Pilots who fly first-person around gardens, parks and empty buildings want a very small quadcopter that they steer by radio from the picture of its own camera. It must be lively enough for racing turns and light enough to hit a branch and fly on. It is sold through specialist dealers, who set it up, stock spares and repair crashed craft at the counter.

The picture must be steady, and the pilot changes packs in the field with cold hands. The craft is set up over USB-C. Some pilots add an upright antenna of their own, on 1.13 mm cable, and want somewhere to hold it. The craft flies in dry weather, over grass and dust, at 0 to 40 °C.

The maker is a small workshop with milling, turning, laser cutting, nylon and resin printing and board assembly. Outside suppliers do moulding, casting, sheet work, composites, springs and finishing.

| Subject | Target or limit |
|---|---|
| Volume | 200 a year |
| Size class | 85 mm between diagonal motors |
| Carrying case, pack out | 125 × 125 × 60 mm, propellers in any position |
| Mass without pack | at most 50 g |
| Pilot's pack | 2S (7.4 V), 450 to 550 mAh, 26 to 32 g, section 16 × 13 to 18 × 14 mm, XT30 plug; goes in by hand |
| Thrust | at least 4 times the flying mass |
| Brisk flight on 450 mAh | at least 4 minutes |
| Knocks without damage | 40 N upward at a motor; 40 N straight onto the lens |
| Camera | trade size 14 × 14 mm with M7 lens, looking up 10 to 15° |
| Video transmitter | trade board, M2 holes on 25.5 × 25.5 mm |
| Picture and control | 200 m in the open |
| Repair | propellers without tools; a motor with hand tools and a soldering iron |

The designer's answer:

**What the brief fixes**

With 43 g dry and the heaviest pack, the craft flies at 75 g. Each rotor then hovers at 19 g and must reach 75 g for the fourfold thrust. The flight loads are small: even at full thrust uncapped, 1 N at a motor and 1.7 N from the pack. The 40 N knocks size the structure.

Motors 85 apart on the diagonal stand 60.1 from their neighbours. That spacing limits the propeller before the case does.

**Fitting everything between four discs**

| Choice | Taken | Alternative, and why it loses |
|---|---|---|
| Propeller | 2 inch, 50.8 swept, 9.3 between neighbours | 2.5 inch is 63.5 across: it fits the case, but the discs overlap by 3.4 |
| Guarding | open | four nylon ducts, 52 bore × 12 × 0.8 wall, weigh 6.4 g: 49.4 g before any struts |
| Camera | above the boards | ahead of the flight board's corner, 20.5 from the middle, the front discs leave 13 mm; the camera is 14 wide |
| Pack | in a loop under the plate | a strap would pull the soft pack against the screw heads |
| Plate | glass-epoxy | carbon is about 1 g lighter and stiffer, but conducts, and the battery lead passes 0.6 from a routed edge |

The boards are turned 45°, so their four screws lie fore, aft and to the sides, between the arms. The video board's edge stays 2.9 clear of the propeller tips' circles.

**Rotors**

| Per rotor | Needed | Available |
|---|---|---|
| Hover, 19 g at 23,000 rpm | 0.9 mN m, 1.5 A | 3 mN m lasting |
| Full thrust uncapped, 100 g at 54,000 rpm | 4.8 mN m, 6 A | 6 mN m, 7 A peak; rated speed 50,000 rpm, which gives about 86 g |
| Propeller's grip on the shaft | 4.8 mN m | slips at 12 or more, by estimate |
| Bridge on the flight board | 7 A | 12 A transistors |

The motor is a bought 1103 outrunner, 11,000 rpm a volt, with two 1.5 × 4 × 2 ball bearings and no gearing. The propeller presses on the 1.5 shaft, so it changes without tools. Diagonal rotors turn alike and neighbours oppose, which gives yaw without another mechanism.

54,000 rpm is 8% over the rating, and a burst bell could hit someone: the motor controllers cap the speed at 50,000. Open blades can cut a hand at the pack: after plugging in, the flight board keeps them still until the radio's disarm switch has been set and released.

**An arm that springs**

The plate is 2 thick. With 40 N at the motor, the arm is worst 18.5 inboard, where it is 5.4 wide: 40 × 18.5 / (5.4 × 2² / 6) = 206 MPa, about half of what the laminate bears in bending along its weave. The weave therefore runs along the arms.

The price is softness. At about 11 N/mm and 4 g of motor and propeller, an arm rings near 270 Hz, or 16,000 rpm. The motors pass through that below hover speed, so the flight controller's filters need tuning there.

**A steady picture on four posts**

The stack holes are tapped, so M2 × 20 screws stand fast as posts before any board goes on. Both boards and the camera mount ride on rubber grommets. The nuts run down 3.5 turns past touching, 1.4 mm of squeeze. The prints stay 0.7 above everything on the video board, so they rest on rubber only. The antenna guide's post stands on the side away from the wire socket: above the socket only 0.7 would be open below the bore, too little for 1.13 cable. Sideways the guide is 1.35 from the socket, more than the 0.5 of rubber round each screw can give.

The mount holds the camera at 12°. Its face is clamped between the lens holder and the lens, with an O-ring under the lens head that keeps the focus. The lens stands 0.4 proud of its collar, so a frontal knock reaches the lens first. 40 N there lifts the front foot with about 20 N: 20 × 2.4 / (4.6 × 1.3² / 6) = 37 MPa, against 48 for the nylon.

**Holding the pack**

The loop's room is 16.6 × 11.6, lower than any pack in the range, so it stretches and grips. In TPU of 90 Shore A it would press on an 18 × 14 pack with about 60 N, too stiff for cold hands; 80 Shore A is about half as stiff. A saddle keeps the pack 1.8 below the lowest screw heads. The craft also stands on this loop.

**Pieces and processes at 200 a year**

| Piece | Material | Process and what it asks |
|---|---|---|
| Frame plate | FR4 | drilled and routed; concave corners R1.5 or more; stack holes tapped in a jig |
| Battery loop | TPU, 80 Shore A | moulded, as our printers take no TPU; even walls, saddle cored from above |
| Camera mount, antenna guide | PA12 | powder printed without supports, no tooling |
| Flight board | FR4, eight layers | etched and assembled; open corner slots for the grommets |
| Motors, propellers, video board, camera, XT30, antennas, fasteners, grommets | trade | bought |

**Wires close to propellers**

- Three 28 AWG leads run along each arm, pass once round its root to take up slack, and end under the flight board.
- The 20 AWG battery leads go down through the rear window to the XT30, which has a 100 µF capacitor in its sleeve.
- The four-wire link between the boards is 22 long, enough to lift the upper board off its posts. It is dressed down 2 clear of the rear right propeller.
- The receiver antenna's feed lies midway between the boards, 2.4 from the copper of each; one arm steps up over a motor socket. The boards detune the antenna, and the link's margin has to cover that.
- The video antenna rises through a slot in the mount's roof, where 1.6 is open behind the camera's board.

**Assembly and repair**

1. Fit loop, spacers and stack screws to the plate, with thread lock.
2. Flash the motor controllers, with the cap at 50,000 rpm, while both faces of the flight board are open. Solder on the motor leads and the link, and lower the board.
3. Pass each motor round its arm and screw it down from below.
4. Solder the battery leads, then tie on the receiver antenna, which lies across their pads.
5. Add the video board, the camera in its mount, the antenna guide and the nuts. Lock the right-hand nut with hot-melt.
6. Test without propellers, under a cover: plugged in with the disarm switch released and the throttle raised, the motors must stay still. Lower the throttle, set and release the switch, and raise the throttle slowly to full: none may pass 50,000 rpm. Then press the propellers on.

The USB-C socket faces down through the rear window, so set-up is done with the pack out.

**Check against the brief**

| Target | Verdict |
|---|---|
| 200 a year | met: one single-cavity mould, the rest needs no forming tools |
| 85 diagonal | met |
| Case 125 × 125 × 60 | met: 111 × 111 × 53, to the video antenna's tip |
| 50 g dry | met by estimate: 43 g with wiring; to be weighed |
| Pack | 2S and XT30 met. By estimate the softer TPU halves the loop's force to 60 / 2 = 30 N on 18 × 14, 30 / 2 = 15 N on 17 × 13 and only 15 / 2 = 7.5 N on 16 × 13, against 1.7 N in flight; the first is to be tried with cold hands, the last in knocks |
| Thrust 4 times | 4 × 86 / 75 = 4.6 at the capped 50,000 rpm, by estimate; to be tested |
| 4 minutes | 0.45 Ah × 7.4 V × 0.8 / 30 W = 5.3 min; to be tested |
| 40 N at a motor | 206 MPa in the arm; the plate beside the windows also twists, so to be tested |
| 40 N on the lens | 37 MPa at the foot; to be tested. A load that stays on should not pass about 20 N |
| Camera | met: 14 × 14, M7, 12° |
| Steady picture | to be tested, with the grommets and the filters tuned |
| Set-up over USB-C | met, with the pack out |
| Video board pattern | met: 25.5 × 25.5, M2 |
| 200 m | 200 mW at 5.8 GHz for the picture; both links to be tested |
| Dry weather, grass, dust, 0 to 40 °C | to be tested; the motors are open, and full throttle is for bursts in the propellers' wash |
| Upright antenna | to be tested: the guide's 1.5 bore suits 1.13 cable, and 3.6 is open between it and the video board, so the cable can enter from below; its bend there, of about 3.6 - 0.6 = 3 radius, has to be tried |
| Repair | propellers pull off by hand at 16 to 37 N by estimate, to be tested; a motor change is met, but slow: the motors are unwound from their arms and the stack comes apart to reach the solder pads |

The speed cap, the start lock, the loop's grip and the antenna cable's bend must all be proved before release.

design.py (build123d, millimetres) builds the pieces and their assembly, and ends with product, the parts list, where each made piece names the folder of its shop programs. Its other words: bodies: what moves as one, the first standing still; joins: how the copies of a body hold; joints: a tree, each at 0 in the pose drawn; cables: drawn only; order: each copy with the way it comes from, and how far; show: about six seconds of the product at work; in_place: wound, tied or threaded where it sits; carries: the load of its use; yearly: how many are made in a year; spec: the ratings, loads, sizes and flows of such a product; drives: what moves each axis; balances: it walks, flies, swims or balances. Part 1 of 2:

FILE: design.py
"""85 mm micro FPV quadcopter: open X plate, four 1103 outrunners, two-board stack, printed camera mount, soft battery loop."""
import math

from build123d import *

# The nose points to -y. The craft stands on its battery loop; the pack (2S, to 550 mAh) is the pilot's.

ON_FLOOR = (Align.CENTER, Align.CENTER, Align.MIN)
HANGING = (Align.CENTER, Align.CENTER, Align.MAX)

# ---- Layout
DIAGONAL = 85
STACK_PITCH = 25.5  # whoop board pattern, M2, turned 45 degrees
STACK_R = STACK_PITCH / math.sqrt(2)
STACK_SCREW_D, STACK_SCREW_PITCH, STACK_SCREW_L, STACK_HOLE = 2, 0.4, 20, 2.2
PLATE_Z, PLATE_T = 18, 2
DECK = PLATE_Z + PLATE_T

# ---- Frame plate
PAD_R, BOSS_R = 6, 2.8
NECK_AT, NECK_W, NECK_FILLET = 35.8, 4.4, 1.5
WAIST_R, WAIST_ANGLE = 10.2, 45
WINDOW_W, WINDOW_IN, WINDOW_OUT = 20, 7, 15.9
WINDOW_R_IN, WINDOW_R_OUT, WINDOW_BLEND = 2, 4, 3
MOTOR_PCD, MOTOR_SCREWS = 6.6, 3  # three-hole micro motor pattern, M1.4
MOTOR_SCREW_D, MOTOR_SCREW_PITCH, MOTOR_SCREW_L, MOTOR_HOLE = 1.4, 0.3, 3.5, 1.5
SHAFT_HOLE = 3.5  # clears the turning clip

# ---- Motor, size 1103; heights from the plate's top face
FLANGE_T, FLANGE_D, SCALLOP_R, SCALLOP_AT = 1.9, 9.6, 3, 6.2
SHOULDER_D, TUBE_D, RIB_BORE = 5.2, 4.8, 3.3
BEARING_D, BEARING_W, INNER_RING_D = 4, 2, 2.2  # 681X-ZZ
STATOR_D, STATOR_H, STATOR_Z, TEETH = 11, 3, 2.7, 9  # 9N12P
STATOR_HUB_D, TOOTH_W, SHOE_AT, SLOT_W, COIL_HEAD = 6, 0.9, 4.85, 0.9, 0.45
AIR_GAP, MAGNET_Z = 0.15, 2.9
TUBE_TOP = MAGNET_Z + STATOR_H
BELL_D, YOKE_BORE, YOKE_Z, YOKE_H = 13.5, 12.7, 2.8, 3.6
YOKE_TOP = YOKE_Z + YOKE_H
RIM_TOP, RIM_CHAMFER, CROWN_Z, CROWN_D, BELL_TOP = 7, 0.25, 7.3, 5, 7.7
RECESS_D, RECESS_Z = 11.5, 6.5
SPOKES, SPOKE_W, VENT_IN, VENT_OUT, VENT_R = 9, 0.6, 3.1, 5.6, 0.4
SHAFT_D, SHAFT_FOOT, SHAFT_TOP, SHAFT_CHAMFER = 1.5, -1.5, 12.3, 0.1
WASHER_T = 0.2
CLIP_GROOVE, CLIP_D, CLIP_T, GROOVE_W = 1.2, 2.9, 0.3, 0.4  # DIN 6799 size 1.2

# ---- Propeller, 2 inch, 1.5 inch pitch
HUB_D, HUB_H, HUB_EDGE, HUB_MOUTH = 7.4, 5, 0.3, 0.3
HUB_GRIP = 0.01  # over 4.2 of the 1.5 shaft: on and off at 16 to 37 N, slips at 12 mN m or more
POCKETS, POCKET_IN, POCKET_OUT, POCKET_RIB, POCKET_DEPTH = 4, 1.6, 2.8, 0.7, 3
BLADE_LAND = 0.3
# station, leading edge y and z, trailing edge y and z, thickness
BLADE = [(1.5, 2.9, 3.8, -2.7, 1.9, 1.2), (3, 3.2, 4.0, -3.1, 1.8, 1.1), (5, 3.7, 4.4, -4.0, 1.6, 0.9), (8, 4.3, 4.8, -4.8, 1.3, 0.8),
         (11, 4.5, 5.0, -5.0, 1.4, 0.7), (15, 4.4, 4.8, -4.3, 1.8, 0.6), (19, 3.8, 4.4, -3.1, 2.3, 0.55), (22, 3.1, 4.0, -2.6, 2.6, 0.5),
         (24, 2.2, 3.6, -2.5, 2.7, 0.45), (25.3, 0.9, 3.3, -2.4, 2.7, 0.4)]

# ---- Stack. The nuts squeeze the grommets from their free lengths to these heights, 5 N on each post
BOARD_T, GROMMET_WAIST, BOARD_SLOT = 1, 3, 1.6
PALE_D, PALE_BELOW, PALE_ABOVE, PALE_FREE = 4.7, 2.4, 3.1, 7.2
BLACK_D, BLACK_BELOW, BLACK_ABOVE, BLACK_FREE = 4.4, 1.8, 2.5, 6
FLIGHT_Z = DECK + PALE_BELOW
BLACK_Z = FLIGHT_Z + BOARD_T + PALE_ABOVE
VIDEO_Z = BLACK_Z + BLACK_BELOW
MOUNT_Z = VIDEO_Z + BOARD_T + BLACK_ABOVE
SWAY = 0.7  # free between the prints and all that stands on the video board, so that they rest on rubber only
SPACER_D, SPACER_H = 4.5, 1.5
NUT_AF, NUT_H = 4, 1.6
BOARD_TURN, FLIGHT_W = Rot(0, 0, -45), 30.5
VIDEO_W, VIDEO_FRONT, VIDEO_EAR_R = 28.4, 13.1, 2.9

# ---- Parts on the boards, in the boards' own x and y: (x, y, turn)
MOTOR_SOCKET_AT, MOTOR_SOCKET_MOUTH = 7.4, 17.4
MOTOR_SOCKET_SIZE, MOTOR_PIN_PITCH = (5.6, 5.2, 3.5), 1.25
MOTOR_SOCKETS = {"front right": (-MOTOR_SOCKET_AT, -MOTOR_SOCKET_MOUTH, 0), "front left": (MOTOR_SOCKET_MOUTH, MOTOR_SOCKET_AT, 90),
                 "rear left": (MOTOR_SOCKET_AT, MOTOR_SOCKET_MOUTH, 180), "rear right": (-MOTOR_SOCKET_MOUTH, -MOTOR_SOCKET_AT, 270)}
MOTOR_PAD_BACK, MOTOR_PIN_BACK = 3.4, 4.7  # behind the mouth: the leads' solder pads underneath, and the socket's pins
USB_AT, USB_SIZE = (-9, 9, 45), (8.94, 3.26, 6.7)  # USB Type-C receptacle
BATTERY_PADS = {"plus": (-1.3, 13.3), "minus": (-4.5, 13.3)}
RADIO_COAX_AT = (8.2, -12.6, 90)
LINK_PADS_FLIGHT = [(-14.1, y) for y in (1.7, 0.2, -1.3, -2.8)]
LINK_PADS_VIDEO = [(-13, y) for y in (0, -1.5, -3, -4.5)]
CAMERA_PADS = [(-10.6, y) for y in (0, -1.5, -3, -4.5)]
SERVICE_AT, SERVICE_SIZE = (-5.9, -VIDEO_FRONT, 0), (7, 2.8, 1.8)  # six ways, 0.8 pitch
HARNESS_AT, HARNESS_SIZE = (-VIDEO_W / 2, 5.3, 270), (8, 4.2, 2.9)  # six ways, 1.0 pitch
VIDEO_COAX_AT = (12, -0.2, 135)
COAX_H, COAX_TAIL, COAX_BARREL = 2.4, 3, 1.5  # U.FL, mated
VIDEO_COAX_D, RADIO_COAX_D = 1.13, 0.81
PAD_SIZE, PAD_H = (2, 1.2), 0.3  # solder on the video board's pads
SPARE_PADS = [(3.2 + 1.75 * k, -11.7) for k in range(4)]
# x, y, length, width, height (negative: underneath
VIDEO_CHIPS = [(2.3, -3.6, 7, 7, 0.9), (-0.6, -9.2, 2.5, 2.5, 0.8), (0.3, -11.3, 2, 1, 0.7), (0.2, -12.5, 0.6, 1, 0.5), (-5, -6.6, 3, 2, 0.8),
               (12.6, 6.6, 1.6, 2, 1), (11, 7.4, 0.8, 1.6, 0.8), (12.6, -3, 1.6, 0.8, 0.8), (11.6, -4.4, 0.5, 1, 0.5), (13, -4.6, 0.5, 1, 0.5),
               (11.8, -6.4, 1.6, 0.8, 0.8), (5, -3, 5, 5, -0.9), (-5, -3, 6, 6, -0.9)]
BITE_D, BITE_PITCH, BITES, BITES_AT = 0.5, 0.9, 5, -6.2  # what is left of the panel's break-off tabs

# ---- Camera mount; the box's own axes lean back by the tilt
TILT = 12
FOOT_R, FOOT_T, BASE_RISE, BASE_BACK, BASE_FLAT_R = 2.1, 1.3, 0.7, 3, 5
BASE_HOLE_D, BASE_HOLE_AT = 3, (3.1, -7.2)
LENS_Y, LENS_Z = -3.1, 9.7  # where the optical axis leaves the box's face
BOX_W, BOX_TOP, BOX_DEPTH, BOX_EDGE, FACE_T = 14.8, 8.1, 7, 0.6, 1.1
CHEEK_W, CHEEK_TOP, SIDE_WINDOW_TOP, SIDE_WINDOW_R = 16.4, -3.2, 5.3, 2
COLLAR_D, COLLAR_L, COLLAR_BLEND = 12.2, 4.6, 0.6
COLLAR_HOLE, COLLAR_HOLE_FLARE, COLLAR_HOLE_AT, COLLAR_HOLE_STEP = (3.2, 2.2), 1.3, 1.6, 50  # narrower inside, for webs of 1
ROOF_SLOT, ROOF_SLOT_R, ROOF_SLOT_PITCH, ROOF_SLOT_AT = (3.4, 3.4), 1.1, 4.5, 4.1  # 1.6 is open behind the camera's board, for the antenna
FACE_HOLES = [(5.1, 6, 1.8), (5.1, -5.5, 2.6)]  # x, height from the optical axis, diameter
RIB_END, RIB_TOE, RIB_CREST = 15.6, 2.2, 1.2
SIDE_RIB_H, NOSE_RIB_H, NOSE_RIB_KNEE = 5.7, 4.9, 6.8  # the nose rib props the collar
PLUG_RELIEF = (5.5, 3)  # in the base's underside, over the coaxial plug's tail
PRINT_PLAY = 0.3

# ---- Nano camera, 14 x 14. Its lens screws in from the front and clamps the mount's face, through an O-ring that keeps the focus
CAMERA_W, CAMERA_CORNER, CAMERA_BOARD_AT, CAMERA_BOARD_T, HOLDER_W = 14, 2.4, 3.4, 0.8, 10.6
LENS_D, LENS_OUT, GLASS_D, LENS_RINGS, RING_STEP = 10, 5, 5, (8.6, 7.4, 6.2), 0.2
LENS_THREAD, LENS_PITCH, LENS_IN = 7, 0.35, 2.9  # M7 x 0.35
O_RING_CORD, O_RING_SEAT = 1.5, 1.2  # squeezed by a fifth

# ---- Battery loop: soft TPU, 80 Shore A, moulded since no printer here takes it
# Its room of 16.6 x 11.6 stretches round the pack: 16 x 13 and 18 x 12 are held with about 7.5 N, 17 x 13 with 15 N, 18 x 14 with 30 N
LOOP_W, LOOP_L, LOOP_WALL, EAR_T = 18.8, 10, 1.1, 1
LOOP_ROOT_R, LOOP_INNER_R, LOOP_FOOT_R, EAR_SHOULDER, EAR_R = 2.5, 1.5, 0.5, 17.8, 3.1
SADDLE_W, SADDLE_L, SADDLE_Z, SADDLE_CELLS = 13.4, 4, 12.7, 3  # keeps the pack 1.8 under the screw heads

# ---- Antenna guide
POST_AT, POST_W, POST_H, POST_BORE, POST_STEP_AT = (3.3, -2.5), 3.2, 4.6, 1.5, 3.3  # on the side away from the harness socket
POST_ENTRY = 3.6  # open between the video board and the bore, for the cable's bend

# ---- Battery plug, along its own x with the mouth at 0
XT30_W, XT30_H, XT30_L, XT30_PITCH, XT30_PIN, XT30_CUP, XT30_KEY = 10.2, 5.2, 13.7, 5, 2, 2, 1.4  # XT30U male
SLEEVE_WALL = 0.5
SLEEVE = [(-3.3, 11.2, 6.2, 1.2), (-13.8, 11.2, 6.2, 1.2), (-16.5, 8.8, 5.6, 2.2), (-20.5, 9.6, 6.8, 3), (-27, 9.6, 6.8, 3)]  # x, width, height, corner
CAN_D, CAN_L, CAN_AT, CAN_Y, CAN_LEAD = 5, 11, -20, 1.4, 0.5
PLUG_XY, PLUG_HEADING, PLUG_PITCH, PLUG_ROLL = (43.3, -5.1), -72, 11, -19

# ---- Receiver antenna: its feed is midway between the boards, 2.4 from the copper of each, and 26 of its length are outside them
DIPOLE_L, DIPOLE_D, DIPOLE_ANGLE, BALUN = 51, 1.3, -29, (5, 2.6, 1.5)
DIPOLE_Z = (FLIGHT_Z + BOARD_T + VIDEO_Z) / 2
DIPOLE_STEP = (3, 11, 1.75)  # from, to, rise: one arm steps over a motor socket
TIE_AT, TIE_CORD = 4.9, 0.5  # from the feed to where it is tied to the rear grommet
TIE_REACH = (PALE_D + DIPOLE_D) / 2 + TIE_CORD


def polar(r, angle):
    return Vector(r * math.cos(math.radians(angle)), r * math.sin(math.radians(angle)))


def touch(centre, r, point, side):
    """Where a tangent from the point meets the circle."""
    way = point - centre
    return centre + polar(r, math.degrees(math.atan2(way.Y, way.X) + side * math.acos(r / way.length)))


def on_board(board, place, z=BOARD_T):
    return board * Pos(place[0], place[1], z) * Rot(0, 0, place[2])


# ---------------------------------------------------------------- Frame
def make_frame_plate():
    # An arm springs back from up to 80 N at its motor: 7 of bend, 0.3 J
    boss, pad = Vector(STACK_R, 0), polar(DIAGONAL / 2, 45)
    waist = boss + polar(BOSS_R + WAIST_R, WAIST_ANGLE)
    neck = polar(NECK_AT, 45) + polar(NECK_W / 2, -45)
    with BuildPart() as plate:
        with BuildSketch() as outline:
            with BuildLine() as eighth:
                a = CenterArc(boss, BOSS_R, 0, WAIST_ANGLE)
                b = RadiusArc(a @ 1, touch(waist, WAIST_R, neck, 1), WAIST_R)
                c = Polyline(b @ 1, neck, touch(pad, PAD_R, neck, 1))
                RadiusArc(c @ 1, pad + polar(PAD_R, 45), -PAD_R)
                mirror(about=Plane((0, 0, 0), z_dir=(1, -1, 0)))
                mirror(about=Plane.XZ)
                mirror(about=Plane.YZ)
            make_face()
            fillet([v for v in outline.vertices() if abs(Vector(v).length - neck.length) < 0.01], NECK_FILLET)
        extrude(amount=PLATE_T)
        with BuildSketch() as windows:
            with Locations((0, (WINDOW_IN + WINDOW_OUT) / 2)):
                Rectangle(WINDOW_W, WINDOW_OUT - WINDOW_IN)
            fillet(windows.vertices().group_by(Axis.Y)[0], WINDOW_R_IN)
            fillet(windows.vertices().group_by(Axis.Y)[-1], WINDOW_R_OUT)
            with Locations((0, STACK_R)):
                Circle(BOSS_R, mode=Mode.SUBTRACT)
            fillet([v for v in windows.vertices().group_by(Axis.Y)[-1] if abs(v.X) < BOSS_R], WINDOW_BLEND)
            mirror(about=Plane.XZ)
        extrude(amount=PLATE_T, mode=Mode.SUBTRACT)
        with PolarLocations(STACK_R, 4):  # tapped, so that the stack screws stand fast as posts
            Hole(STACK_SCREW_D / 2)
        with PolarLocations(DIAGONAL / 2, 4, 45):
            Hole(SHAFT_HOLE / 2)
            with PolarLocations(MOTOR_PCD / 2, MOTOR_SCREWS):
                Hole(MOTOR_HOLE / 2)
    return plate.part


def saddle_cores():
    """The hollows in the loop's saddle, open toward the plate."""
    pitch, floor, roof = (SADDLE_W - LOOP_WALL) / SADDLE_CELLS, SADDLE_Z + LOOP_WALL, PLATE_Z - EAR_T
    low, high = (SADDLE_L - LOOP_WALL) / 2, LOOP_L / 2 - 1.3 * LOOP_WALL
    with BuildPart(mode=Mode.PRIVATE) as cores:
        with BuildSketch(*(Plane.YZ.offset(pitch * (k - (SADDLE_CELLS - 1) / 2)) for k in range(SADDLE_CELLS))):
            Polygon((-low, floor), (low, floor), (high, roof), (high, PLATE_Z), (-high, PLATE_Z), (-high, roof), align=None)
        extrude(amount=(pitch - LOOP_WALL) / 2, both=True)
    return cores.part


def make_battery_loop():
    with BuildPart() as loop:
        with BuildSketch(Plane.XZ) as band:
            Rectangle(LOOP_W, PLATE_Z, align=(Align.CENTER, Align.MIN))
            with Locations((0, PLATE_Z - EAR_T / 2)):
                Rectangle(2 * (STACK_R + EAR_R + 1), EAR_T)
            fillet([v for v in band.vertices().group_by(Axis.Y)[1] if abs(v.X) < LOOP_W], LOOP_ROOT_R)
            fillet(band.vertices().group_by(Axis.Y)[0], LOOP_WALL)
        extrude(amount=LOOP_L / 2, both=True)
        roof = PLATE_Z - EAR_T
        with BuildSketch(Plane.XZ) as room:
            with Locations((0, LOOP_WALL)):
                Rectangle(LOOP_W - 2 * LOOP_WALL, roof - LOOP_WALL, align=(Align.CENTER, Align.MIN))
            fillet(room.vertices().group_by(Axis.Y)[-1], LOOP_INNER_R)
            fillet(room.vertices().group_by(Axis.Y)[0], LOOP_FOOT_R)
        extrude(amount=LOOP_L / 2, both=True, mode=Mode.SUBTRACT)
        with BuildSketch(Plane.YZ):  # saddle, with a ramp at each end
            Polygon((-SADDLE_L / 2, SADDLE_Z), (SADDLE_L / 2, SADDLE_Z), (LOOP_L / 2, roof), (-LOOP_L / 2, roof), align=None)
        extrude(amount=SADDLE_W / 2, both=True)
        add(saddle_cores(), mode=Mode.SUBTRACT)
        with BuildSketch():
            with BuildLine():
                shoulder, screw = Vector(EAR_SHOULDER, LOOP_L / 2), Vector(STACK_R, 0)
                flank = Polyline((0, LOOP_L / 2), shoulder, touch(screw, EAR_R, shoulder, -1))
                RadiusArc(flank @ 1, (STACK_R + EAR_R, 0), EAR_R)
                mirror(about=Plane.XZ)
                mirror(about=Plane.YZ)
            make_face()
        extrude(amount=PLATE_Z, mode=Mode.INTERSECT)
        with GridLocations(2 * STACK_R, 0, 2, 1):
            Hole(STACK_HOLE / 2)
    return loop.part


# The box's face: x across, y up the face, z forward along the optical axis
CAMERA_PLANE = Plane((0, LENS_Y, LENS_Z), x_dir=(1, 0, 0), z_dir=(0, -math.cos(math.radians(TILT)), math.sin(math.radians(TILT))))


def camera_outline(width):
    with BuildSketch(mode=Mode.PRIVATE) as outline:
        Rectangle(width, width)
        chamfer(outline.vertices(), CAMERA_CORNER)
    return outline.sketch


def rib_section(plane, wide, high):
    with BuildSketch(plane, mode=Mode.PRIVATE) as section:
        Polygon((-wide / 2, FOOT_T / 2), (wide / 2, FOOT_T / 2), (RIB_CREST / 2, high), (-RIB_CREST / 2, high), align=None)
        fillet(section.vertices().group_by(Axis.Y)[-1], RIB_CREST / 2)
    return section.sketch


def make_camera_mount():
    with BuildPart() as mount:
        # three-pointed base, thickest in the middle
        with BuildSketch():
            with BuildLine():
                nose = CenterArc((0, -STACK_R), FOOT_R, -90, 90)
                flank = RadiusArc(nose @ 1, (STACK_R, -FOOT_R), STACK_R - FOOT_R)
                foot = CenterArc((STACK_R, 0), FOOT_R, -90, 180)
                Polyline(foot @ 1, (CHEEK_W / 2, BASE_BACK), (0, BASE_BACK))
                mirror(about=Plane.YZ)
            make_face()
        extrude(amount=FOOT_T + BASE_RISE)
        with BuildSketch(Plane.XZ):
            Polygon((0, 0), (2 * STACK_R, 0), (2 * STACK_R, FOOT_T), (RIB_END, FOOT_T), (BASE_FLAT_R, FOOT_T + BASE_RISE), (0, FOOT_T + BASE_RISE), align=None)
        revolve(axis=Axis.Z, mode=Mode.INTERSECT)
        # box and its lower cheeks
        with BuildPart() as box:
            with BuildSketch(CAMERA_PLANE):
                with Locations((0, BOX_TOP)):
                    Rectangle(BOX_W, 3 * BOX_TOP, align=(Align.CENTER, Align.MAX))
            extrude(amount=-BOX_DEPTH)
            fillet(box.edges(), BOX_EDGE)
            with BuildPart() as cheeks:
                with BuildSketch(CAMERA_PLANE.offset(-BOX_EDGE / 2)):
                    with Locations((0, CHEEK_TOP)):
                        Rectangle(CHEEK_W, 2 * BOX_TOP, align=(Align.CENTER, Align.MAX))
                extrude(amount=-BOX_DEPTH)
                fillet(cheeks.edges(), BOX_EDGE)
            split(bisect_by=Plane.XY)
        # round-backed ribs down the three legs
        for side in (1, -1):
            loft([rib_section(Plane.YZ.offset(side * at), wide, high) for at, wide, high in
                  ((BOX_W / 2, 2 * BASE_BACK - 0.4, SIDE_RIB_H), (RIB_END, 2 * FOOT_R - 0.8, RIB_TOE))], ruled=True)
        loft([rib_section(Plane.XZ.offset(at), wide, high) for at, wide, high in
              ((BOX_W / 4, 4 * RIB_CREST, NOSE_RIB_H - RIB_CREST / 2), (NOSE_RIB_KNEE, 4 * RIB_CREST, NOSE_RIB_H), (RIB_END, 2 * FOOT_R - 0.8, RIB_TOE))], ruled=True)
        # pierced collar, clear of the lens that it guards
        with BuildPart():
            with BuildSketch(Plane(CAMERA_PLANE.origin, x_dir=CAMERA_PLANE.x_dir, z_dir=-CAMERA_PLANE.y_dir)) as wall:
                bore, outside = (LENS_D + PRINT_PLAY) / 2, COLLAR_D / 2
                with BuildLine():
                    blend = TangentArc((outside + COLLAR_BLEND, 0), (outside, COLLAR_BLEND), tangent=(-1, 0))
                    Polyline(blend @ 1, (outside, COLLAR_L), (bore, COLLAR_L), (bore, 0), blend @ 0)
                make_face()
                fillet(wall.vertices().group_by(Axis.Y)[-1], BOX_EDGE / 2)
            revolve(axis=Axis(CAMERA_PLANE.origin, CAMERA_PLANE.z_dir))
            for k in range(-2, 3):
                way = CAMERA_PLANE.from_local_coords(polar(1, 90 + k * COLLAR_HOLE_STEP)) - CAMERA_PLANE.origin
                across = Plane(CAMERA_PLANE.offset(COLLAR_HOLE_AT).origin, x_dir=way.cross(CAMERA_PLANE.z_dir), z_dir=way)
                for r, flare in ((bore - COLLAR_BLEND, 1), (outside + COLLAR_BLEND, COLLAR_HOLE_FLARE)):
                    with BuildSketch(across.offset(r)):
                        SlotOverall(*(flare * size for size in COLLAR_HOLE))
                loft(ruled=True, mode=Mode.SUBTRACT)
        with BuildSketch(CAMERA_PLANE):
            Circle((LENS_THREAD + PRINT_PLAY) / 2)
        extrude(amount=-FACE_T, mode=Mode.SUBTRACT)
        # pocket for the camera, open to the back; ahead of the board it narrows to the lens holder
        step = CAMERA_BOARD_AT - PRINT_PLAY
        with BuildSketch(CAMERA_PLANE.offset(-step)):
            add(camera_outline(CAMERA_W + PRINT_PLAY))
        extrude(amount=-2 * BOX_DEPTH, mode=Mode.SUBTRACT)
        with BuildSketch(CAMERA_PLANE.offset(-step)):
            add(camera_outline(CAMERA_W + PRINT_PLAY))
            Rectangle(HOLDER_W + 2 * PRINT_PLAY, 2 * BOX_TOP, mode=Mode.INTERSECT)
        extrude(amount=step - FACE_T, mode=Mode.SUBTRACT)
        # side windows; their round corners brace the face against the cheeks and the roof
        with BuildSketch(Plane(CAMERA_PLANE.origin, x_dir=-CAMERA_PLANE.z_dir, z_dir=CAMERA_PLANE.x_dir)):
            with Locations((FACE_T, CHEEK_TOP)):
                RectangleRounded(2 * BOX_DEPTH, SIDE_WINDOW_TOP - CHEEK_TOP, SIDE_WINDOW_R, align=(Align.MIN, Align.MIN))
        extrude(amount=CHEEK_W, both=True, mode=Mode.SUBTRACT)
        with BuildSketch(CAMERA_PLANE):
            for x, y, d in FACE_HOLES:
                with Locations((x, y), (-x, y)):
                    Circle(d / 2)
        extrude(amount=-step, mode=Mode.SUBTRACT)
        with BuildSketch(Plane(CAMERA_PLANE.from_local_coords((0, BOX_TOP, -ROOF_SLOT_AT)), x_dir=(1, 0, 0), z_dir=CAMERA_PLANE.y_dir)):
            with GridLocations(ROOF_SLOT_PITCH, 0, 3, 1):
                RectangleRounded(*ROOF_SLOT, ROOF_SLOT_R)
        extrude(amount=CAMERA_W / 2 - BOX_TOP - CAMERA_CORNER, mode=Mode.SUBTRACT)
        with BuildSketch():
            with Locations(BASE_HOLE_AT, (-BASE_HOLE_AT[0], BASE_HOLE_AT[1])):
                Circle(BASE_HOLE_D / 2)
            with PolarLocations(STACK_R, 3, 180, 270):
                Circle(STACK_HOLE / 2)
        extrude(amount=FOOT_T + BASE_RISE, mode=Mode.SUBTRACT)
        with BuildSketch(Plane(on_board(BOARD_TURN, VIDEO_COAX_AT, 0))):
            with Locations((COAX_TAIL + 1, 0)):
                RectangleRounded(*PLUG_RELIEF, 1)
        extrude(amount=COAX_H + SWAY - BLACK_ABOVE, mode=Mode.SUBTRACT)
    return mount.part


def make_antenna_guide():
    with BuildPart() as guide:
        with BuildSketch():  # foot under the rear nut
            SlotCenterPoint(Vector(POST_AT) / 2, POST_AT, POST_W)
            Circle(FOOT_R)
            Circle(STACK_HOLE / 2, mode=Mode.SUBTRACT)
        extrude(amount=FOOT_T)
        with BuildSketch():
            with Locations(POST_AT):
                RectangleRounded(POST_W, POST_W, BOX_EDGE, rotation=math.degrees(math.atan2(POST_AT[1], POST_AT[0])))
        extrude(amount=POST_H)
        fillet(guide.edges().group_by(Axis.Z)[-1], BOX_EDGE / 2)
        with Locations(POST_AT):
            Hole(POST_BORE / 2)
        with Locations(Rot(0, 0, 315) * Pos(POST_STEP_AT, 0)):  # the post is cut short below, so that the cable can enter
            Box(2 * POST_W, 3 * POST_W, POST_ENTRY - BLACK_ABOVE, align=(Align.MIN, Align.CENTER, Align.MIN), mode=Mode.SUBTRACT)
    return guide.part


# ---------------------------------------------------------------- Motor, bought whole and balanced
def make_motor_base():
    with BuildPart() as base:
        with BuildSketch():
            Circle(FLANGE_D / 2)
            with PolarLocations(SCALLOP_AT, MOTOR_SCREWS, 180):  # the leads leave through one of these
                Circle(SCALLOP_R, mode=Mode.SUBTRACT)
        extrude(amount=FLANGE_T)
        with PolarLocations(MOTOR_PCD / 2, MOTOR_SCREWS):
            Hole(MOTOR_SCREW_D / 2)
        Cylinder(SHOULDER_D / 2, STATOR_Z, align=ON_FLOOR)
        Cylinder(TUBE_D / 2, TUBE_TOP, align=ON_FLOOR)
        Hole(RIB_BORE / 2)
        with Locations((0, 0, 0), (0, 0, TUBE_TOP - BEARING_W)):
            Cylinder(BEARING_D / 2, BEARING_W, align=ON_FLOOR, mode=Mode.SUBTRACT)
    return base.part


def make_stator_core():
    # fifteen 0.2 sheets of silicon steel, drawn as one stack
    with BuildPart() as core:
        with BuildSketch():
            Circle(STATOR_D / 2)
            RegularPolygon(SHOE_AT, TEETH, major_radius=False, rotation=180 / TEETH, mode=Mode.SUBTRACT)
            with PolarLocations(STATOR_D / 2, TEETH, 180 / TEETH):
                Rectangle(2, SLOT_W, mode=Mode.SUBTRACT)
            with PolarLocations(0, TEETH):
                Rectangle(SHOE_AT + 0.2, TOOTH_W, align=(Align.MIN, Align.CENTER))
            Circle(STATOR_HUB_D / 2)
            Circle(TUBE_D / 2, mode=Mode.SUBTRACT)
        extrude(amount=STATOR_H)
    return core.part


def make_stator_winding():
    # nine coils, three to a phase, joined by their cross-overs
    with BuildPart(mode=Mode.PRIVATE) as coil:
        for r, wide in ((STATOR_HUB_D / 2 + 0.05, 2.1), (SHOE_AT - 0.05, 2.8)):
            with BuildSketch(Plane.YZ.offset(r)):
                with Locations((0, STATOR_H / 2)):
                    RectangleRounded(wide, STATOR_H + 2 * COIL_HEAD, 0.8)
        loft(ruled=True)
        Box(STATOR_D, TOOTH_W, STATOR_H, align=ON_FLOOR, mode=Mode.SUBTRACT)
    with BuildPart() as winding:
        with BuildSketch(Plane.XY.offset(-0.1)):
            Circle(STATOR_HUB_D / 2 + 0.4)
            Circle(STATOR_HUB_D / 2 - 0.1, mode=Mode.SUBTRACT)
        extrude(amount=0.1 - COIL_HEAD)
        with PolarLocations(0, TEETH):
            add(coil.part)
    return winding.part


def ring(bore, outside, high):
    with BuildPart() as part:
        Cylinder(outside / 2, high, align=ON_FLOOR)
        Hole(bore / 2)
    return part.part


def make_bearing_outer():
    # outer ring with its shields and balls
    with BuildPart() as outer:
        Cylinder(BEARING_D / 2, BEARING_W, align=ON_FLOOR)
        with Locations((0, 0, 0), (0, 0, BEARING_W - 0.15)):
            Cylinder(RIB_BORE / 2, 0.15, align=ON_FLOOR, mode=Mode.SUBTRACT)
        Hole(INNER_RING_D / 2 + 0.03)
    return outer.part


def make_bearing_inner():
    return ring(SHAFT_D, INNER_RING_D, BEARING_W)


def make_shaft():
    with BuildPart() as shaft:
        with Locations((0, 0, SHAFT_FOOT)):
            Cylinder(SHAFT_D / 2, SHAFT_TOP - SHAFT_FOOT, align=ON_FLOOR)
        chamfer(shaft.edges().filter_by(GeomType.CIRCLE), SHAFT_CHAMFER)
        with BuildSketch(Plane.XY.offset(-WASHER_T)):
            Circle(SHAFT_D)
            Circle(CLIP_GROOVE / 2, mode=Mode.SUBTRACT)
        extrude(amount=-GROOVE_W, mode=Mode.SUBTRACT)
    return shaft.part


def make_bell():
    with BuildPart() as bell:
        with BuildSketch(Plane.XZ):
            Polygon((SHAFT_D / 2, TUBE_TOP), (INNER_RING_D / 2, TUBE_TOP), (INNER_RING_D / 2, RECESS_Z), (RECESS_D / 2, RECESS_Z), (RECESS_D / 2, TUBE_TOP),
                    (YOKE_BORE / 2, TUBE_TOP), (YOKE_BORE / 2, YOKE_TOP), (BELL_D / 2, YOKE_TOP), (BELL_D / 2, RIM_TOP - RIM_CHAMFER),
                    (BELL_D / 2 - RIM_CHAMFER, RIM_TOP), (CROWN_D / 2, CROWN_Z), (CROWN_D / 2, BELL_TOP), (SHAFT_D / 2, BELL_TOP), align=None)
        revolve(axis=Axis.Z)
        with BuildSketch() as vents:
            Circle(VENT_OUT)
            Circle(VENT_IN, mode=Mode.SUBTRACT)
            with PolarLocations(0, SPOKES):
                Rectangle(BELL_D, SPOKE_W, align=(Align.MIN, Align.CENTER), mode=Mode.SUBTRACT)
            fillet(vents.vertices(), VENT_R)
        extrude(amount=BELL_TOP, mode=Mode.SUBTRACT)
    return bell.part


def make_yoke_ring():
    return ring(YOKE_BORE, BELL_D, YOKE_H)


def make_magnet():
    # twelve poles, drawn as one ring
    return ring(STATOR_D + 2 * AIR_GAP, YOKE_BORE, STATOR_H)


def make_shaft_washer():
    return ring(SHAFT_D, INNER_RING_D, WASHER_T)


def make_shaft_clip():
    with BuildPart() as clip:
        with BuildSketch():
            Circle(CLIP_D / 2)
            Circle(CLIP_GROOVE / 2, mode=Mode.SUBTRACT)
            Polygon((0, -0.5), (0.5, -0.5), (CLIP_D, -1.6), (CLIP_D, 1.6), (0.5, 0.5), (0, 0.5), align=None, mode=Mode.SUBTRACT)
        extrude(amount=CLIP_T)
    return clip.part


def blade_section(row, hand):
    """A flat-bottomed aerofoil with a land at each edge; hand 1 turns anticlockwise seen from above."""
    x, lead_y, lead_z, trail_y, trail_z, thick = row
    lead, trail = Vector(x, hand * lead_y, lead_z), Vector(x, hand * trail_y, trail_z)
    crown = thick - BLADE_LAND
    skin = lambda share, side: [lead + (trail - lead) * s + Vector(0, 0, side * (BLADE_LAND / 2 + share * crown * f))
                                for s, f in ((0, 0), (0.1, 0.6), (0.33, 1), (0.66, 0.75), (1, 0))]
    upper, lower = skin(0.9, 1), skin(0.1, -1)
    return Face(Wire([Edge.make_spline(upper), Edge.make_line(upper[-1], lower[-1]), Edge.make_spline(lower[::-1]), Edge.make_line(lower[0], upper[0])]))


def propeller(hand):
    with BuildPart(mode=Mode.PRIVATE) as blade:
        loft([blade_section(row, hand) for row in BLADE])
    with BuildPart() as prop:
        Cylinder(HUB_D / 2, HUB_H, align=ON_FLOOR, rotation=(0, 0, 90))
        fillet(prop.edges().group_by(Axis.Z)[-1], HUB_EDGE)
        with PolarLocations(0, 2):
            add(blade.part)
        bore = SHAFT_D - HUB_GRIP
        Hole(bore / 2)
        Cone(bore / 2 + HUB_MOUTH, bore / 2, HUB_MOUTH, align=ON_FLOOR, mode=Mode.SUBTRACT)
        with BuildSketch(Plane.XY.offset(HUB_H)) as pockets:
            Circle(POCKET_OUT)
            Circle(POCKET_IN, mode=Mode.SUBTRACT)
            with PolarLocations(0, POCKETS):
                Rectangle(HUB_D, POCKET_RIB, align=(Align.MIN, Align.CENTER), mode=Mode.SUBTRACT)
            fillet(pockets.vertices(), HUB_EDGE)
        extrude(amount=-POCKET_DEPTH, mode=Mode.SUBTRACT)
    return prop.part


def make_propeller_ccw():
    return propeller(1)


def make_propeller_cw():
    return propeller(-1)


# ---------------------------------------------------------------- Fasteners
def make_motor_screw():
    with BuildPart() as screw:
        Cylinder(1.2, 0.8, align=ON_FLOOR)
        fillet(screw.edges().group_by(Axis.Z)[-1], 0.5)
        Cylinder(MOTOR_SCREW_D / 2, MOTOR_SCREW_L, align=HANGING)
        with Locations((0, 0, 0.8)):
            with PolarLocations(0, 2, 0, 180):
                Box(1.5, 0.35, 0.55, align=HANGING, mode=Mode.SUBTRACT)
    return screw.part


def make_stack_screw():
    with BuildPart() as screw:
        Cylinder(1.9, 2, align=ON_FLOOR)
        Cylinder(STACK_SCREW_D / 2, STACK_SCREW_L, align=HANGING)
        chamfer(screw.edges().group_by(Axis.Z)[0] + screw.edges().group_by(Axis.Z)[-1], 0.2)
        with BuildSketch(Plane.XY.offset(2)):
            RegularPolygon(0.75, 6, major_radius=False)
        extrude(amount=-1.1, mode=Mode.SUBTRACT)
        with BuildSketch(Plane.XY.offset(0.3)):  # knurl
            with PolarLocations(1.9, 24):
                Rectangle(0.15, 0.15, rotation=45)
        extrude(amount=1.7, mode=Mode.SUBTRACT)
    return screw.part


def make_stack_nut():
    with BuildPart() as nut:
        Cylinder(NUT_AF / math.sqrt(3), NUT_H, align=ON_FLOOR)
        chamfer(nut.edges().filter_by(GeomType.CIRCLE), 0.25)
        with BuildSketch():
            RegularPolygon(NUT_AF / 2, 6, major_radius=False)
            Circle(STACK_SCREW_D / 2, mode=Mode.SUBTRACT)
        extrude(amount=NUT_H, mode=Mode.INTERSECT)
    return nut.part


def make_spacer():
    return ring(STACK_HOLE, SPACER_D, SPACER_H)


def grommet(d, below, above, free):
    """At its free length: each end reaches into its neighbour by half of the squeeze."""
    with BuildPart() as part:
        with Locations((0, 0, (below + BOARD_T + above) / 2)):
            Cylinder(d / 2, free)
        fillet(part.edges().filter_by(GeomType.CIRCLE), 0.6)
        with BuildSketch(Plane.XY.offset(below)):
            Circle(d)
            Circle(GROMMET_WAIST / 2, mode=Mode.SUBTRACT)
        extrude(amount=BOARD_T, mode=Mode.SUBTRACT)
        Hole(STACK_SCREW_D / 2)
    return part.part


def make_flight_grommet():
    return grommet(PALE_D, PALE_BELOW, PALE_ABOVE, PALE_FREE)


def make_video_grommet():
    return grommet(BLACK_D, BLACK_BELOW, BLACK_ABOVE, BLACK_FREE)


def make_glue_bead():
    # clear hot-melt that locks the right-hand nut and covers its screw's end
    with BuildPart() as bead:
        for z, x, r in ((0, -0.9, 2.8), (0.8, -0.7, 3), (1.7, -0.3, 2.6), (2.6, 0.1, 2.1), (3.6, 0.2, 2.1), (4.5, 0.2, 1.6), (5, 0.2, 0.6)):
            with BuildSketch(Plane.XY.offset(z)):
                with Locations((x, 0)):
                    Circle(r)
        loft()
        with BuildSketch():
            RegularPolygon(NUT_AF / 2, 6, major_radius=False)
        extrude(amount=NUT_H, mode=Mode.SUBTRACT)
        Cylinder(STACK_SCREW_D / 2 + 0.02, PLATE_Z - EAR_T + STACK_SCREW_L - MOUNT_Z - FOOT_T, align=ON_FLOOR, mode=Mode.SUBTRACT)
    return bead.part


# ---------------------------------------------------------------- Boards and what stands on them
def grommet_slots():
    with BuildSketch(mode=Mode.PRIVATE) as slots:
        with PolarLocations(STACK_R, 4, 45):
            Circle(GROMMET_WAIST / 2)
            Rectangle(2 * GROMMET_WAIST, BOARD_SLOT, align=(Align.MIN, Align.CENTER))
    return slots.sketch


def make_flight_board():
    with BuildPart() as board:
        with BuildSketch():
            RectangleRounded(FLIGHT_W, FLIGHT_W, (FLIGHT_W - STACK_PITCH) / 2)
            add(grommet_slots(), mode=Mode.SUBTRACT)
        extrude(amount=BOARD_T)
    return board.part


def make_video_board():
    with BuildPart() as board:
        with BuildSketch() as outline:
            with Locations((0, -VIDEO_FRONT)):
                Rectangle(VIDEO_W, VIDEO_FRONT + VIDEO_W / 2, align=(Align.CENTER, Align.MIN))
            with PolarLocations(STACK_R, 4, 45):
                Circle(VIDEO_EAR_R)
            fillet([v for v in outline.vertices() if min(abs(v.X), abs(v.Y)) < STACK_PITCH / 2 - 1], 1)
            add(grommet_slots(), mode=Mode.SUBTRACT)
            with Locations((0, -VIDEO_FRONT), Pos(VIDEO_W / 2, BITES_AT) * Rot(0, 0, 90)):
                with GridLocations(BITE_PITCH, 0, BITES, 1):
                    Circle(BITE_D / 2, mode=Mode.SUBTRACT)
        extrude(amount=BOARD_T)
        for x, y, long, wide, high in VIDEO_CHIPS:
            with BuildSketch(Plane.XY.offset(BOARD_T if high > 0 else 0)):
                with Locations((x, y)):
                    Rectangle(long, wide)
            extrude(amount=high)
    return board.part


def make_solder_pad():
    with BuildPart() as pad:
        with BuildSketch():
            SlotOverall(*PAD_SIZE)
        extrude(amount=PAD_H)
        fillet(pad.edges().group_by(Axis.Z)[-1], 0.8 * PAD_H)
    return pad.part


def wire_socket(size, ways, pitch, wall, latched=False):
    """A side-entry socket with its mouth at y = 0, facing -y."""
    wide, deep, high = size
    from_mouth = (Align.CENTER, Align.MIN, Align.CENTER)
    with BuildPart() as socket:
        Box(wide, deep, high, align=(Align.CENTER, Align.MIN, Align.MIN))
        with Locations((0, 0, high / 2)):
            Box(wide - 2 * wall, 0.65 * deep, high - 2 * wall, align=from_mouth, mode=Mode.SUBTRACT)
            with Locations((0, 0.2 * deep, 0)):
                with GridLocations(pitch, 0, ways, 1):
                    Box(0.25, 0.5 * deep, high / 6, align=from_mouth)
        with Locations((0, 0, high - 1.5 * wall)):  # keyways
            Box(wide - wall, 0.65 * deep, wall, align=from_mouth, mode=Mode.SUBTRACT)
        with Locations((0, 0.85 * deep, high)):  # the contacts' slots
            with GridLocations(pitch, 0, ways, 1):
                Box(0.35, deep, wall, align=from_mouth, mode=Mode.SUBTRACT)
        if latched:
            with Locations((0, wall, high)):
                Box(2 * pitch, 2 * wall, 2 * wall, align=from_mouth, mode=Mode.SUBTRACT)
    return socket.part


def make_motor_socket():
    return wire_socket(MOTOR_SOCKET_SIZE, 3, MOTOR_PIN_PITCH, 0.5, latched=True)


def make_service_socket():
    return wire_socket(SERVICE_SIZE, 6, 0.8, 0.4)


def make_harness_socket():
    return wire_socket(HARNESS_SIZE, 6, 1, 0.5)


def make_usb_socket():
    wide, thick, high = USB_SIZE
    with BuildPart() as usb:
        with BuildSketch():
            RectangleRounded(wide, thick, 1.3)
        extrude(amount=-high)
        with BuildSketch(Plane.XY.offset(-high)):
            RectangleRounded(8.34, 2.56, 1)
        extrude(amount=6.2, mode=Mode.SUBTRACT)
        Box(6.69, 0.7, high - 1.5, align=HANGING)
    return usb.part


def make_coax_plug():
    # U.FL socket and plug, mated; the cable leaves along +x
    with BuildPart() as plug:
        Box(2.6, 2.6, 0.35, align=ON_FLOOR)
        Cylinder(1, COAX_H, align=ON_FLOOR)
        with Locations((0, 0, COAX_H)):
            Cylinder(1.15, COAX_BARREL, align=HANGING)
            Box(1.3, 2.8, 0.2, align=HANGING)  # the lid's wings
            Box(COAX_TAIL, COAX_BARREL, COAX_BARREL, align=(Align.MIN, Align.CENTER, Align.MAX))
            with Locations((1.3, 0), (COAX_TAIL - 0.3, 0)):  # crimps
                Box(0.6, 2, COAX_BARREL, align=HANGING)
            Cylinder(0.4, 0.1, align=HANGING, mode=Mode.SUBTRACT)
    return plug.part


def make_receiver_antenna():
    start, end, rise = DIPOLE_STEP
    with BuildPart() as antenna:
        with BuildLine(Plane.XZ):
            Line((-DIPOLE_L / 2, 0), (start, 0))
            up = TangentArc((start, 0), ((start + end) / 2, rise / 2), tangent=(1, 0))
            TangentArc(up @ 1, (end, rise), tangent=up % 1)
            Line((end, rise), (DIPOLE_L / 2, rise))
        with BuildSketch(Plane.YZ.offset(-DIPOLE_L / 2)):
            Circle(DIPOLE_D / 2)
        sweep()
        Box(*BALUN)
    return antenna.part


def make_antenna_tie():
    # lacing cord round the grommet, with an eye round the antenna's arm
    with BuildPart() as tie:
        Torus((PALE_D + TIE_CORD) / 2, TIE_CORD / 2)
        with Locations(Plane.YZ * Pos(-TIE_REACH, 0)):
            Torus((DIPOLE_D + 0.8 * TIE_CORD) / 2, 0.4 * TIE_CORD)
    return tie.part


# ---------------------------------------------------------------- Camera, looking along its own z
def make_camera_lens():
    with BuildPart() as lens:
        with Locations((0, 0, LENS_OUT)):
            Cylinder(LENS_D / 2, LENS_OUT - O_RING_SEAT, align=HANGING)
            fillet(lens.edges().group_by(Axis.Z)[-1], 0.3)
            Cylinder(LENS_THREAD / 2, LENS_OUT + LENS_IN, align=HANGING)
            for k, d in enumerate(LENS_RINGS, 1):
                Cylinder(d / 2, k * RING_STEP, align=HANGING, mode=Mode.SUBTRACT)
        chamfer(lens.edges().group_by(Axis.Z)[0], LENS_PITCH)
    return lens.part


def make_camera_glass():
    floor = LENS_OUT - len(LENS_RINGS) * RING_STEP
    with BuildPart() as glass:
        with BuildSketch(Plane.XZ):
            with BuildLine():
                crown = TangentArc((0, LENS_OUT - 0.1), (GLASS_D / 2, floor), tangent=(1, 0))
                Polyline(crown @ 1, (0, floor), crown @ 0)
            make_face()
        revolve(axis=Axis.Z)
    return glass.part


def make_lens_ring():
    # at its free section, reaching into the face and the lens's head by half of the squeeze each
    with BuildPart() as o_ring:
        with Locations((0, 0, O_RING_SEAT / 2)):
            Torus((LENS_THREAD + O_RING_CORD) / 2, O_RING_CORD / 2)
    return o_ring.part


def make_camera_board():
    with BuildPart() as board:
        with BuildSketch(Plane.XY.offset(-CAMERA_BOARD_AT)):
            add(camera_outline(CAMERA_W))
        extrude(amount=-CAMERA_BOARD_T)
        with BuildSketch(Plane.XY.offset(-CAMERA_BOARD_AT)):  # lens holder
            Rectangle(HOLDER_W, HOLDER_W)
            Circle(LENS_THREAD / 2, mode=Mode.SUBTRACT)
        extrude(amount=CAMERA_BOARD_AT - FACE_T)
        with Locations((0, -1, -CAMERA_BOARD_AT - CAMERA_BOARD_T)):
            Box(6, 6, 0.9, align=HANGING)  # video processor
    return board.part


# ---------------------------------------------------------------- Battery plug
def make_battery_plug():
    with BuildPart() as plug:
        with BuildSketch(Plane.YZ) as body:
            Rectangle(XT30_W, XT30_H)
            fillet(body.vertices().group_by(Axis.X)[0], 0.7)
            chamfer(body.vertices().group_by(Axis.X)[-1], XT30_KEY)
        extrude(amount=-XT30_L)
        with BuildSketch(Plane.YZ) as mouth:
            Rectangle(XT30_W - 1.2, XT30_H - 1.2)
            chamfer(mouth.vertices().group_by(Axis.X)[-1], 1.1)
        extrude(amount=-6.5, mode=Mode.SUBTRACT)
        with BuildSketch(Plane.YZ):
            with GridLocations(XT30_PITCH, 0, 2, 1):
                Circle(XT30_PIN / 2)
        extrude(amount=-XT30_L, mode=Mode.SUBTRACT)
    return plug.part


def make_plug_pin():
    with BuildPart() as pin:
        with BuildSketch(Plane.YZ.offset(-1.2)):
            Circle(XT30_PIN / 2)
        extrude(amount=1.2 - XT30_L - XT30_CUP)
        fillet(pin.edges().group_by(Axis.X)[-1], 0.6)
        with BuildSketch(Plane.YZ.offset(-XT30_L)):  # solder cup, filled round the capacitor's lead
            Circle(CAN_LEAD / 2)
        extrude(amount=-XT30_CUP, mode=Mode.SUBTRACT)
        Box(10, 0.25, XT30_PIN, mode=Mode.SUBTRACT)  # slit, so that it springs
    return pin.part


def make_plug_sleeve():
    with BuildPart() as sleeve:
        for inset, mode in ((0, Mode.ADD), (SLEEVE_WALL, Mode.SUBTRACT)):
            for x, wide, high, corner in SLEEVE:
                with BuildSketch(Plane.YZ.offset(x)):
                    RectangleRounded(wide - 2 * inset, high - 2 * inset, corner - inset)
            loft(ruled=True, mode=mode)
    return sleeve.part


def make_capacitor():
    with BuildPart() as can:
        with BuildSketch(Plane.YZ.offset(CAN_AT)):
            with Locations((CAN_Y, 0)):
                Circle(CAN_D / 2)
        extrude(amount=-CAN_L)
        fillet(can.edges().filter_by(GeomType.CIRCLE), 0.4)
        with BuildSketch(Plane.YZ.offset(CAN_AT - CAN_L)):  # the can's bare end, inside its sleeve's rim
            with Locations((CAN_Y, 0)):
                Circle(0.3 * CAN_D)
        extrude(amount=0.15, mode=Mode.SUBTRACT)
        for side in (1, -1):  # leads to the plug's pins
            for x, y in ((CAN_AT, CAN_Y + side), (-XT30_L - XT30_CUP, side * XT30_PITCH / 2), (-XT30_L, side * XT30_PITCH / 2)):
                with BuildSketch(Plane.YZ.offset(x)):
                    with Locations((y, 0)):
                        Circle(CAN_LEAD / 2)
            loft(ruled=True)
    return can.part

# ---------------------------------------------------------------- Places
# name: arm direction, hand (1 anticlockwise seen from above), angle of the blades
ROTORS = {"front right": (225, -1, 108), "front left": (315, 1, 57), "rear left": (45, -1, 117), "rear right": (135, 1, 67)}
MOTORS = [Pos(polar(DIAGONAL / 2, arm) + Vector(0, 0, DECK)) * Rot(0, 0, arm) for arm, _, _ in ROTORS.values()]
BELLS = [Pos(m.position) * Rot(0, 0, blades) for m, (_, _, blades) in zip(MOTORS, ROTORS.values())]
FRONT, _, REAR, RIGHT = POSTS = [Pos(polar(STACK_R, a)) for a in (270, 0, 90, 180)]
FLIGHT, VIDEO = (Pos(0, 0, z) * BOARD_TURN for z in (FLIGHT_Z, VIDEO_Z))
CAMERA = Pos(0, 0, MOUNT_Z) * CAMERA_PLANE.location
TIE = REAR * Pos(0, 0, DIPOLE_Z) * Rot(0, 0, DIPOLE_ANGLE)
DIPOLE = TIE * Pos(TIE_AT, -TIE_REACH)
PADS = [(*at, 0) for at in LINK_PADS_VIDEO + CAMERA_PADS] + [(*at, 90) for at in SPARE_PADS]
UPSIDE_DOWN = Rot(180, 0, 0)
PLUG_LIE = Rot(0, 0, PLUG_HEADING) * Rot(0, -PLUG_PITCH, 0) * Rot(PLUG_ROLL, 0, 0)
PLUG = Pos(*PLUG_XY, -(PLUG_LIE * make_plug_sleeve()).bounding_box().min.Z) * PLUG_LIE  # its tail lies on the floor


if __name__ == "__main__":
    base, core, winding, outer, inner = make_motor_base(), make_stator_core(), make_stator_winding(), make_bearing_outer(), make_bearing_inner()
    shaft, bell, yoke, magnet, washer, clip = make_shaft(), make_bell(), make_yoke_ring(), make_magnet(), make_shaft_washer(), make_shaft_clip()
    cw, ccw, motor_screw, screw, nut, spacer = make_propeller_cw(), make_propeller_ccw(), make_motor_screw(), make_stack_screw(), make_stack_nut(), make_spacer()
    pale, black, motor_socket, coax, pin, pad = make_flight_grommet(), make_video_grommet(), make_motor_socket(), make_coax_plug(), make_plug_pin(), make_solder_pad()
    bearing_heights = (0, TUBE_TOP - BEARING_W)
    assembly = Compound(children=[
        Pos(0, 0, PLATE_Z) * make_frame_plate(),  # Frame plate-1
        Location() * make_battery_loop(),  # Battery loop-1
        Pos(0, 0, MOUNT_Z) * make_camera_mount(),  # Camera mount-1
        REAR * Pos(0, 0, MOUNT_Z) * make_antenna_guide(),  # Antenna guide-1
        *[m * base for m in MOTORS],  # Motor base
        *[m * Pos(0, 0, STATOR_Z) * core for m in MOTORS],  # Stator core
        *[m * Pos(0, 0, STATOR_Z) * winding for m in MOTORS],  # Stator winding
        *[m * Pos(0, 0, z) * outer for m in MOTORS for z in bearing_heights],  # Bearing outer ring
        *[m * Pos(0, 0, z) * inner for m in MOTORS for z in bearing_heights],  # Bearing inner ring
        *[b * shaft for b in BELLS],  # Motor shaft
        *[b * bell for b in BELLS],  # Rotor bell
        *[b * Pos(0, 0, YOKE_Z) * yoke for b in BELLS],  # Rotor yoke
        *[b * Pos(0, 0, MAGNET_Z) * magnet for b in BELLS],  # Rotor magnet
        *[b * Pos(0, 0, -WASHER_T) * washer for b in BELLS],  # Shaft washer
        *[b * Pos(0, 0, -WASHER_T - (GROOVE_W + CLIP_T) / 2) * clip for b in BELLS],  # Shaft clip
        *[b * Pos(0, 0, BELL_TOP) * cw for b in BELLS[0::2]],  # Propeller CW
        *[b * Pos(0, 0, BELL_TOP) * ccw for b in BELLS[1::2]],  # Propeller CCW
        *[m * Pos(polar(MOTOR_PCD / 2, 360 * k / MOTOR_SCREWS)) * Pos(0, 0, -PLATE_T) * UPSIDE_DOWN * motor_screw for m in MOTORS for k in range(MOTOR_SCREWS)],  # Motor screw
        *[p * Pos(0, 0, PLATE_Z - under) * UPSIDE_DOWN * screw for p, under in zip(POSTS, (SPACER_H, EAR_T) * 2)],  # Stack screw
        *[p * Pos(0, 0, PLATE_Z - SPACER_H) * spacer for p in (FRONT, REAR)],  # Spacer
        *[p * Pos(0, 0, DECK) * pale for p in POSTS],  # Flight grommet
        *[p * Pos(0, 0, BLACK_Z) * black for p in POSTS],  # Video grommet
        *[p * Pos(0, 0, MOUNT_Z + FOOT_T) * nut for p in POSTS],  # Stack nut
        RIGHT * Pos(0, 0, MOUNT_Z + FOOT_T) * make_glue_bead(),  # Glue bead-1
        FLIGHT * make_flight_board(),  # Flight board-1
        *[on_board(FLIGHT, place) * motor_socket for place in MOTOR_SOCKETS.values()],  # Motor socket
        on_board(FLIGHT, USB_AT, 0) * make_usb_socket(),  # USB socket-1
        VIDEO * make_video_board(),  # Video board-1
        *[on_board(VIDEO, place) * pad for place in PADS],  # Solder pad
        on_board(VIDEO, SERVICE_AT) * make_service_socket(),  # Service socket-1
        on_board(VIDEO, HARNESS_AT) * make_harness_socket(),  # Harness socket-1
        *[place * coax for place in (on_board(FLIGHT, RADIO_COAX_AT), on_board(VIDEO, VIDEO_COAX_AT))],  # Coax plug
        DIPOLE * make_receiver_antenna(),  # Receiver antenna-1
        TIE * make_antenna_tie(),  # Antenna tie-1
        CAMERA * make_lens_ring(),  # Lens ring-1
        CAMERA * make_camera_lens(),  # Camera lens-1
        CAMERA * make_camera_glass(),  # Camera glass-1
        CAMERA * make_camera_board(),  # Camera board-1
        PLUG * make_battery_plug(),  # Battery plug-1
        *[PLUG * Pos(0, side * XT30_PITCH / 2, 0) * pin for side in (1, -1)],  # Plug pin
        PLUG * make_plug_sleeve(),  # Plug sleeve-1
        PLUG * make_capacitor(),  # Capacitor-1
    ])


# ---------------------------------------------------------------- Wiring
RED, BLACK, WHITE, YELLOW = "#d23c3c plastic", "#17181a plastic", "#e8e6e0 plastic", "#e2c23a plastic"


def spot(place, x=0, y=0, z=0):
    return (place * Pos(x, y, z)).position


def heading(place, x=0, y=0, z=0):
    return spot(place, x, y, z) - place.position


def cable(d, finish, points, first=None, last=None):
    """A lead through points; first and last are its directions at the ends."""
    points = [Vector(p) for p in points]
    ways = [(b - a).normalized() for a, b in zip(points, points[1:])]
    ways = [Vector(first or ways[0]), *(a + b for a, b in zip(ways, ways[1:])), Vector(last or ways[-1])]
    return {"d": d, "finish": finish, "through": [["frame", [round(v, 2) for v in p], [round(v, 3) for v in w.normalized()]] for p, w in zip(points, ways)]}


def motor_leads():
    """Three leads from each winding: along the arm, once round its root, and up to the pads under the flight board."""
    leads = []
    for motor, name in zip(MOTORS, ROTORS):
        sx, sy = math.copysign(1, motor.position.X), math.copysign(1, motor.position.Y)
        socket = on_board(FLIGHT, MOTOR_SOCKETS[name], 0)
        for k in (-1, 0, 1):
            run = [(27.6 - 0.55 * k, 27.6 + 0.55 * k, DECK + 1.9), (25.7 - 0.8 * k, 25.5 + 0.4 * k, DECK + 0.8), (21.6 - 0.3 * k, 22.5 + 0.7 * k, DECK + 1.2),
                   (16.4 + 0.8 * k, 22.3 + 0.9 * k, DECK + 0.8), (14.6 + 0.7 * k, 20.9 + 0.8 * k, DECK - 1), (15.2 + 0.8 * k, 18.6 + 0.5 * k, PLATE_Z - 0.7),
                   (17.9 + 0.7 * k, 14.7 + 0.4 * k, PLATE_Z - 0.7), (20 + 0.6 * k, 11.2 + 0.8 * k, DECK - 1.1), (19.4 + 0.9 * k, 8 - 0.5 * k, DECK + 1.4)]
            pad = [spot(socket, -sx * sy * k * MOTOR_PIN_PITCH, back, -0.36) for back in (MOTOR_PAD_BACK - 1.5, MOTOR_PAD_BACK)]
            leads.append(cable(0.7, BLACK, [(sx * x, sy * y, z) for x, y, z in run] + pad))
    return leads


def battery_leads():
    """Straight down through the rear window, 0.6 clear of its wall, then past the side of the pack and into the plug's sleeve."""
    leads = []
    for (x, y), finish, side in zip(BATTERY_PADS.values(), (RED, BLACK), (1, -1)):
        pad, lane = spot(FLIGHT, x, y), Vector(0.7, -0.7, 0.1) * side
        run = [pad, Vector(7.5, 11.8, PLATE_Z) + lane * 1.3, Vector(10, 14.6, 14.2) + lane, Vector(15.2, 21, 10.2) + lane * 1.4,
               Vector(23.9, 28.2, 5.5) + Vector(0.6, -0.5, 0.9) * side, spot(PLUG, -32.8, -3.3, side), spot(PLUG, -24.4, -3.2, side), spot(PLUG, -20.7, -2.1, 1.4 * side),
               spot(PLUG, -XT30_L - XT30_CUP, -side * XT30_PITCH / 2, 1.2 * side)]
        leads.append(cable(1.8, finish, run, first=(0, 0, -1), last=heading(PLUG, 1)))
    red, black = leads  # the black lead's first stretch is sleeved
    return [red, black | {"through": black["through"][2:]}, {"d": 2, "finish": YELLOW, "through": black["through"][:3]}]


def video_leads():
    leads = []
    for k, finish in enumerate((RED, BLACK, WHITE, YELLOW)):
        pad, back = spot(VIDEO, *CAMERA_PADS[k], BOARD_T + PAD_H + 0.45), -CAMERA_BOARD_AT - CAMERA_BOARD_T
        x, rise = -2 - 1.1 * k, Vector(0, 0, MOUNT_Z)
        run = [pad, rise + (-5.9 - 0.7 * k, 7.5 - 0.9 * k, 0.8), rise + (-7.3 + 0.1 * k, 10.1 - 1.4 * k, 6.8), rise + (-6.7, 9.1 - 1.5 * k, 9.3),
               spot(CAMERA, x - 0.7, 3, back - 3.3 + 0.6 * k), spot(CAMERA, x, 3.6, back)]
        leads.append(cable(0.9, finish, run, first=(1, 0.2, 0.6)))
    # the link's loop, 22 long, lets the video board lift off its posts; it is dressed down over the board's edge, 2 clear of the rear right propeller
    for k, finish in enumerate((BLACK, RED, YELLOW, WHITE)):
        top, low = LINK_PADS_VIDEO[k], LINK_PADS_FLIGHT[k]
        run = [spot(VIDEO, *top, BOARD_T + PAD_H + 0.4), spot(VIDEO, -14.4, top[1] + 0.8, BOARD_T + 0.4), spot(VIDEO, -15.9, top[1] + 3, -0.7),
               spot(FLIGHT, -19.4, low[1] + 3.6, 4.8), spot(FLIGHT, -21.1, low[1] + 3.5, 3.1), spot(FLIGHT, -21, low[1] + 2.4, 1.1), spot(FLIGHT, -19.5, low[1] + 1.2, 0.3),
               spot(FLIGHT, -16.6, low[1] + 0.3, BOARD_T + 0.3), spot(FLIGHT, *low, BOARD_T + 0.4)]
        leads.append(cable(0.8, finish, run, first=heading(VIDEO, -1, 0.1), last=heading(FLIGHT, 1, 0, -0.1)))
    return leads


def antenna_leads():
    radio, video, barrel = on_board(FLIGHT, RADIO_COAX_AT), on_board(VIDEO, VIDEO_COAX_AT), COAX_H - COAX_BARREL / 2
    whip = -(CAMERA_BOARD_AT + CAMERA_BOARD_T + ROOF_SLOT_AT + ROOF_SLOT[1] / 2) / 2  # the middle of the gap behind the camera's board
    return [cable(RADIO_COAX_D, BLACK, [spot(radio, COAX_TAIL, 0, barrel), spot(radio, 9, 0.8, 2.4), spot(DIPOLE, 0, -8), spot(DIPOLE, 0, -BALUN[1] / 2)],
                  first=heading(radio, 1), last=heading(DIPOLE, 0, 1)),
            # the video coax ends in its own whip, which stands up through the roof
            cable(VIDEO_COAX_D, BLACK, [spot(video, COAX_TAIL, 0, barrel), spot(video, 7, 0, 1), (8.4, 3.2, VIDEO_Z + 2.2), (7, 7, MOUNT_Z + 1.4),
                                        spot(CAMERA, 4.8, -1.8, -8.4), spot(CAMERA, ROOF_SLOT_PITCH, 3, whip - 0.5), spot(CAMERA, ROOF_SLOT_PITCH, CAMERA_W / 2 - 1, whip),
                                        spot(CAMERA, ROOF_SLOT_PITCH, BOX_TOP + 0.5, whip), spot(CAMERA, 4.2, BOX_TOP + 3.8, whip + 0.4)], first=heading(video, 1))]


def copies(name, first, count=1):
    return [f"{name}-{k}" for k in range(first, first + count)]
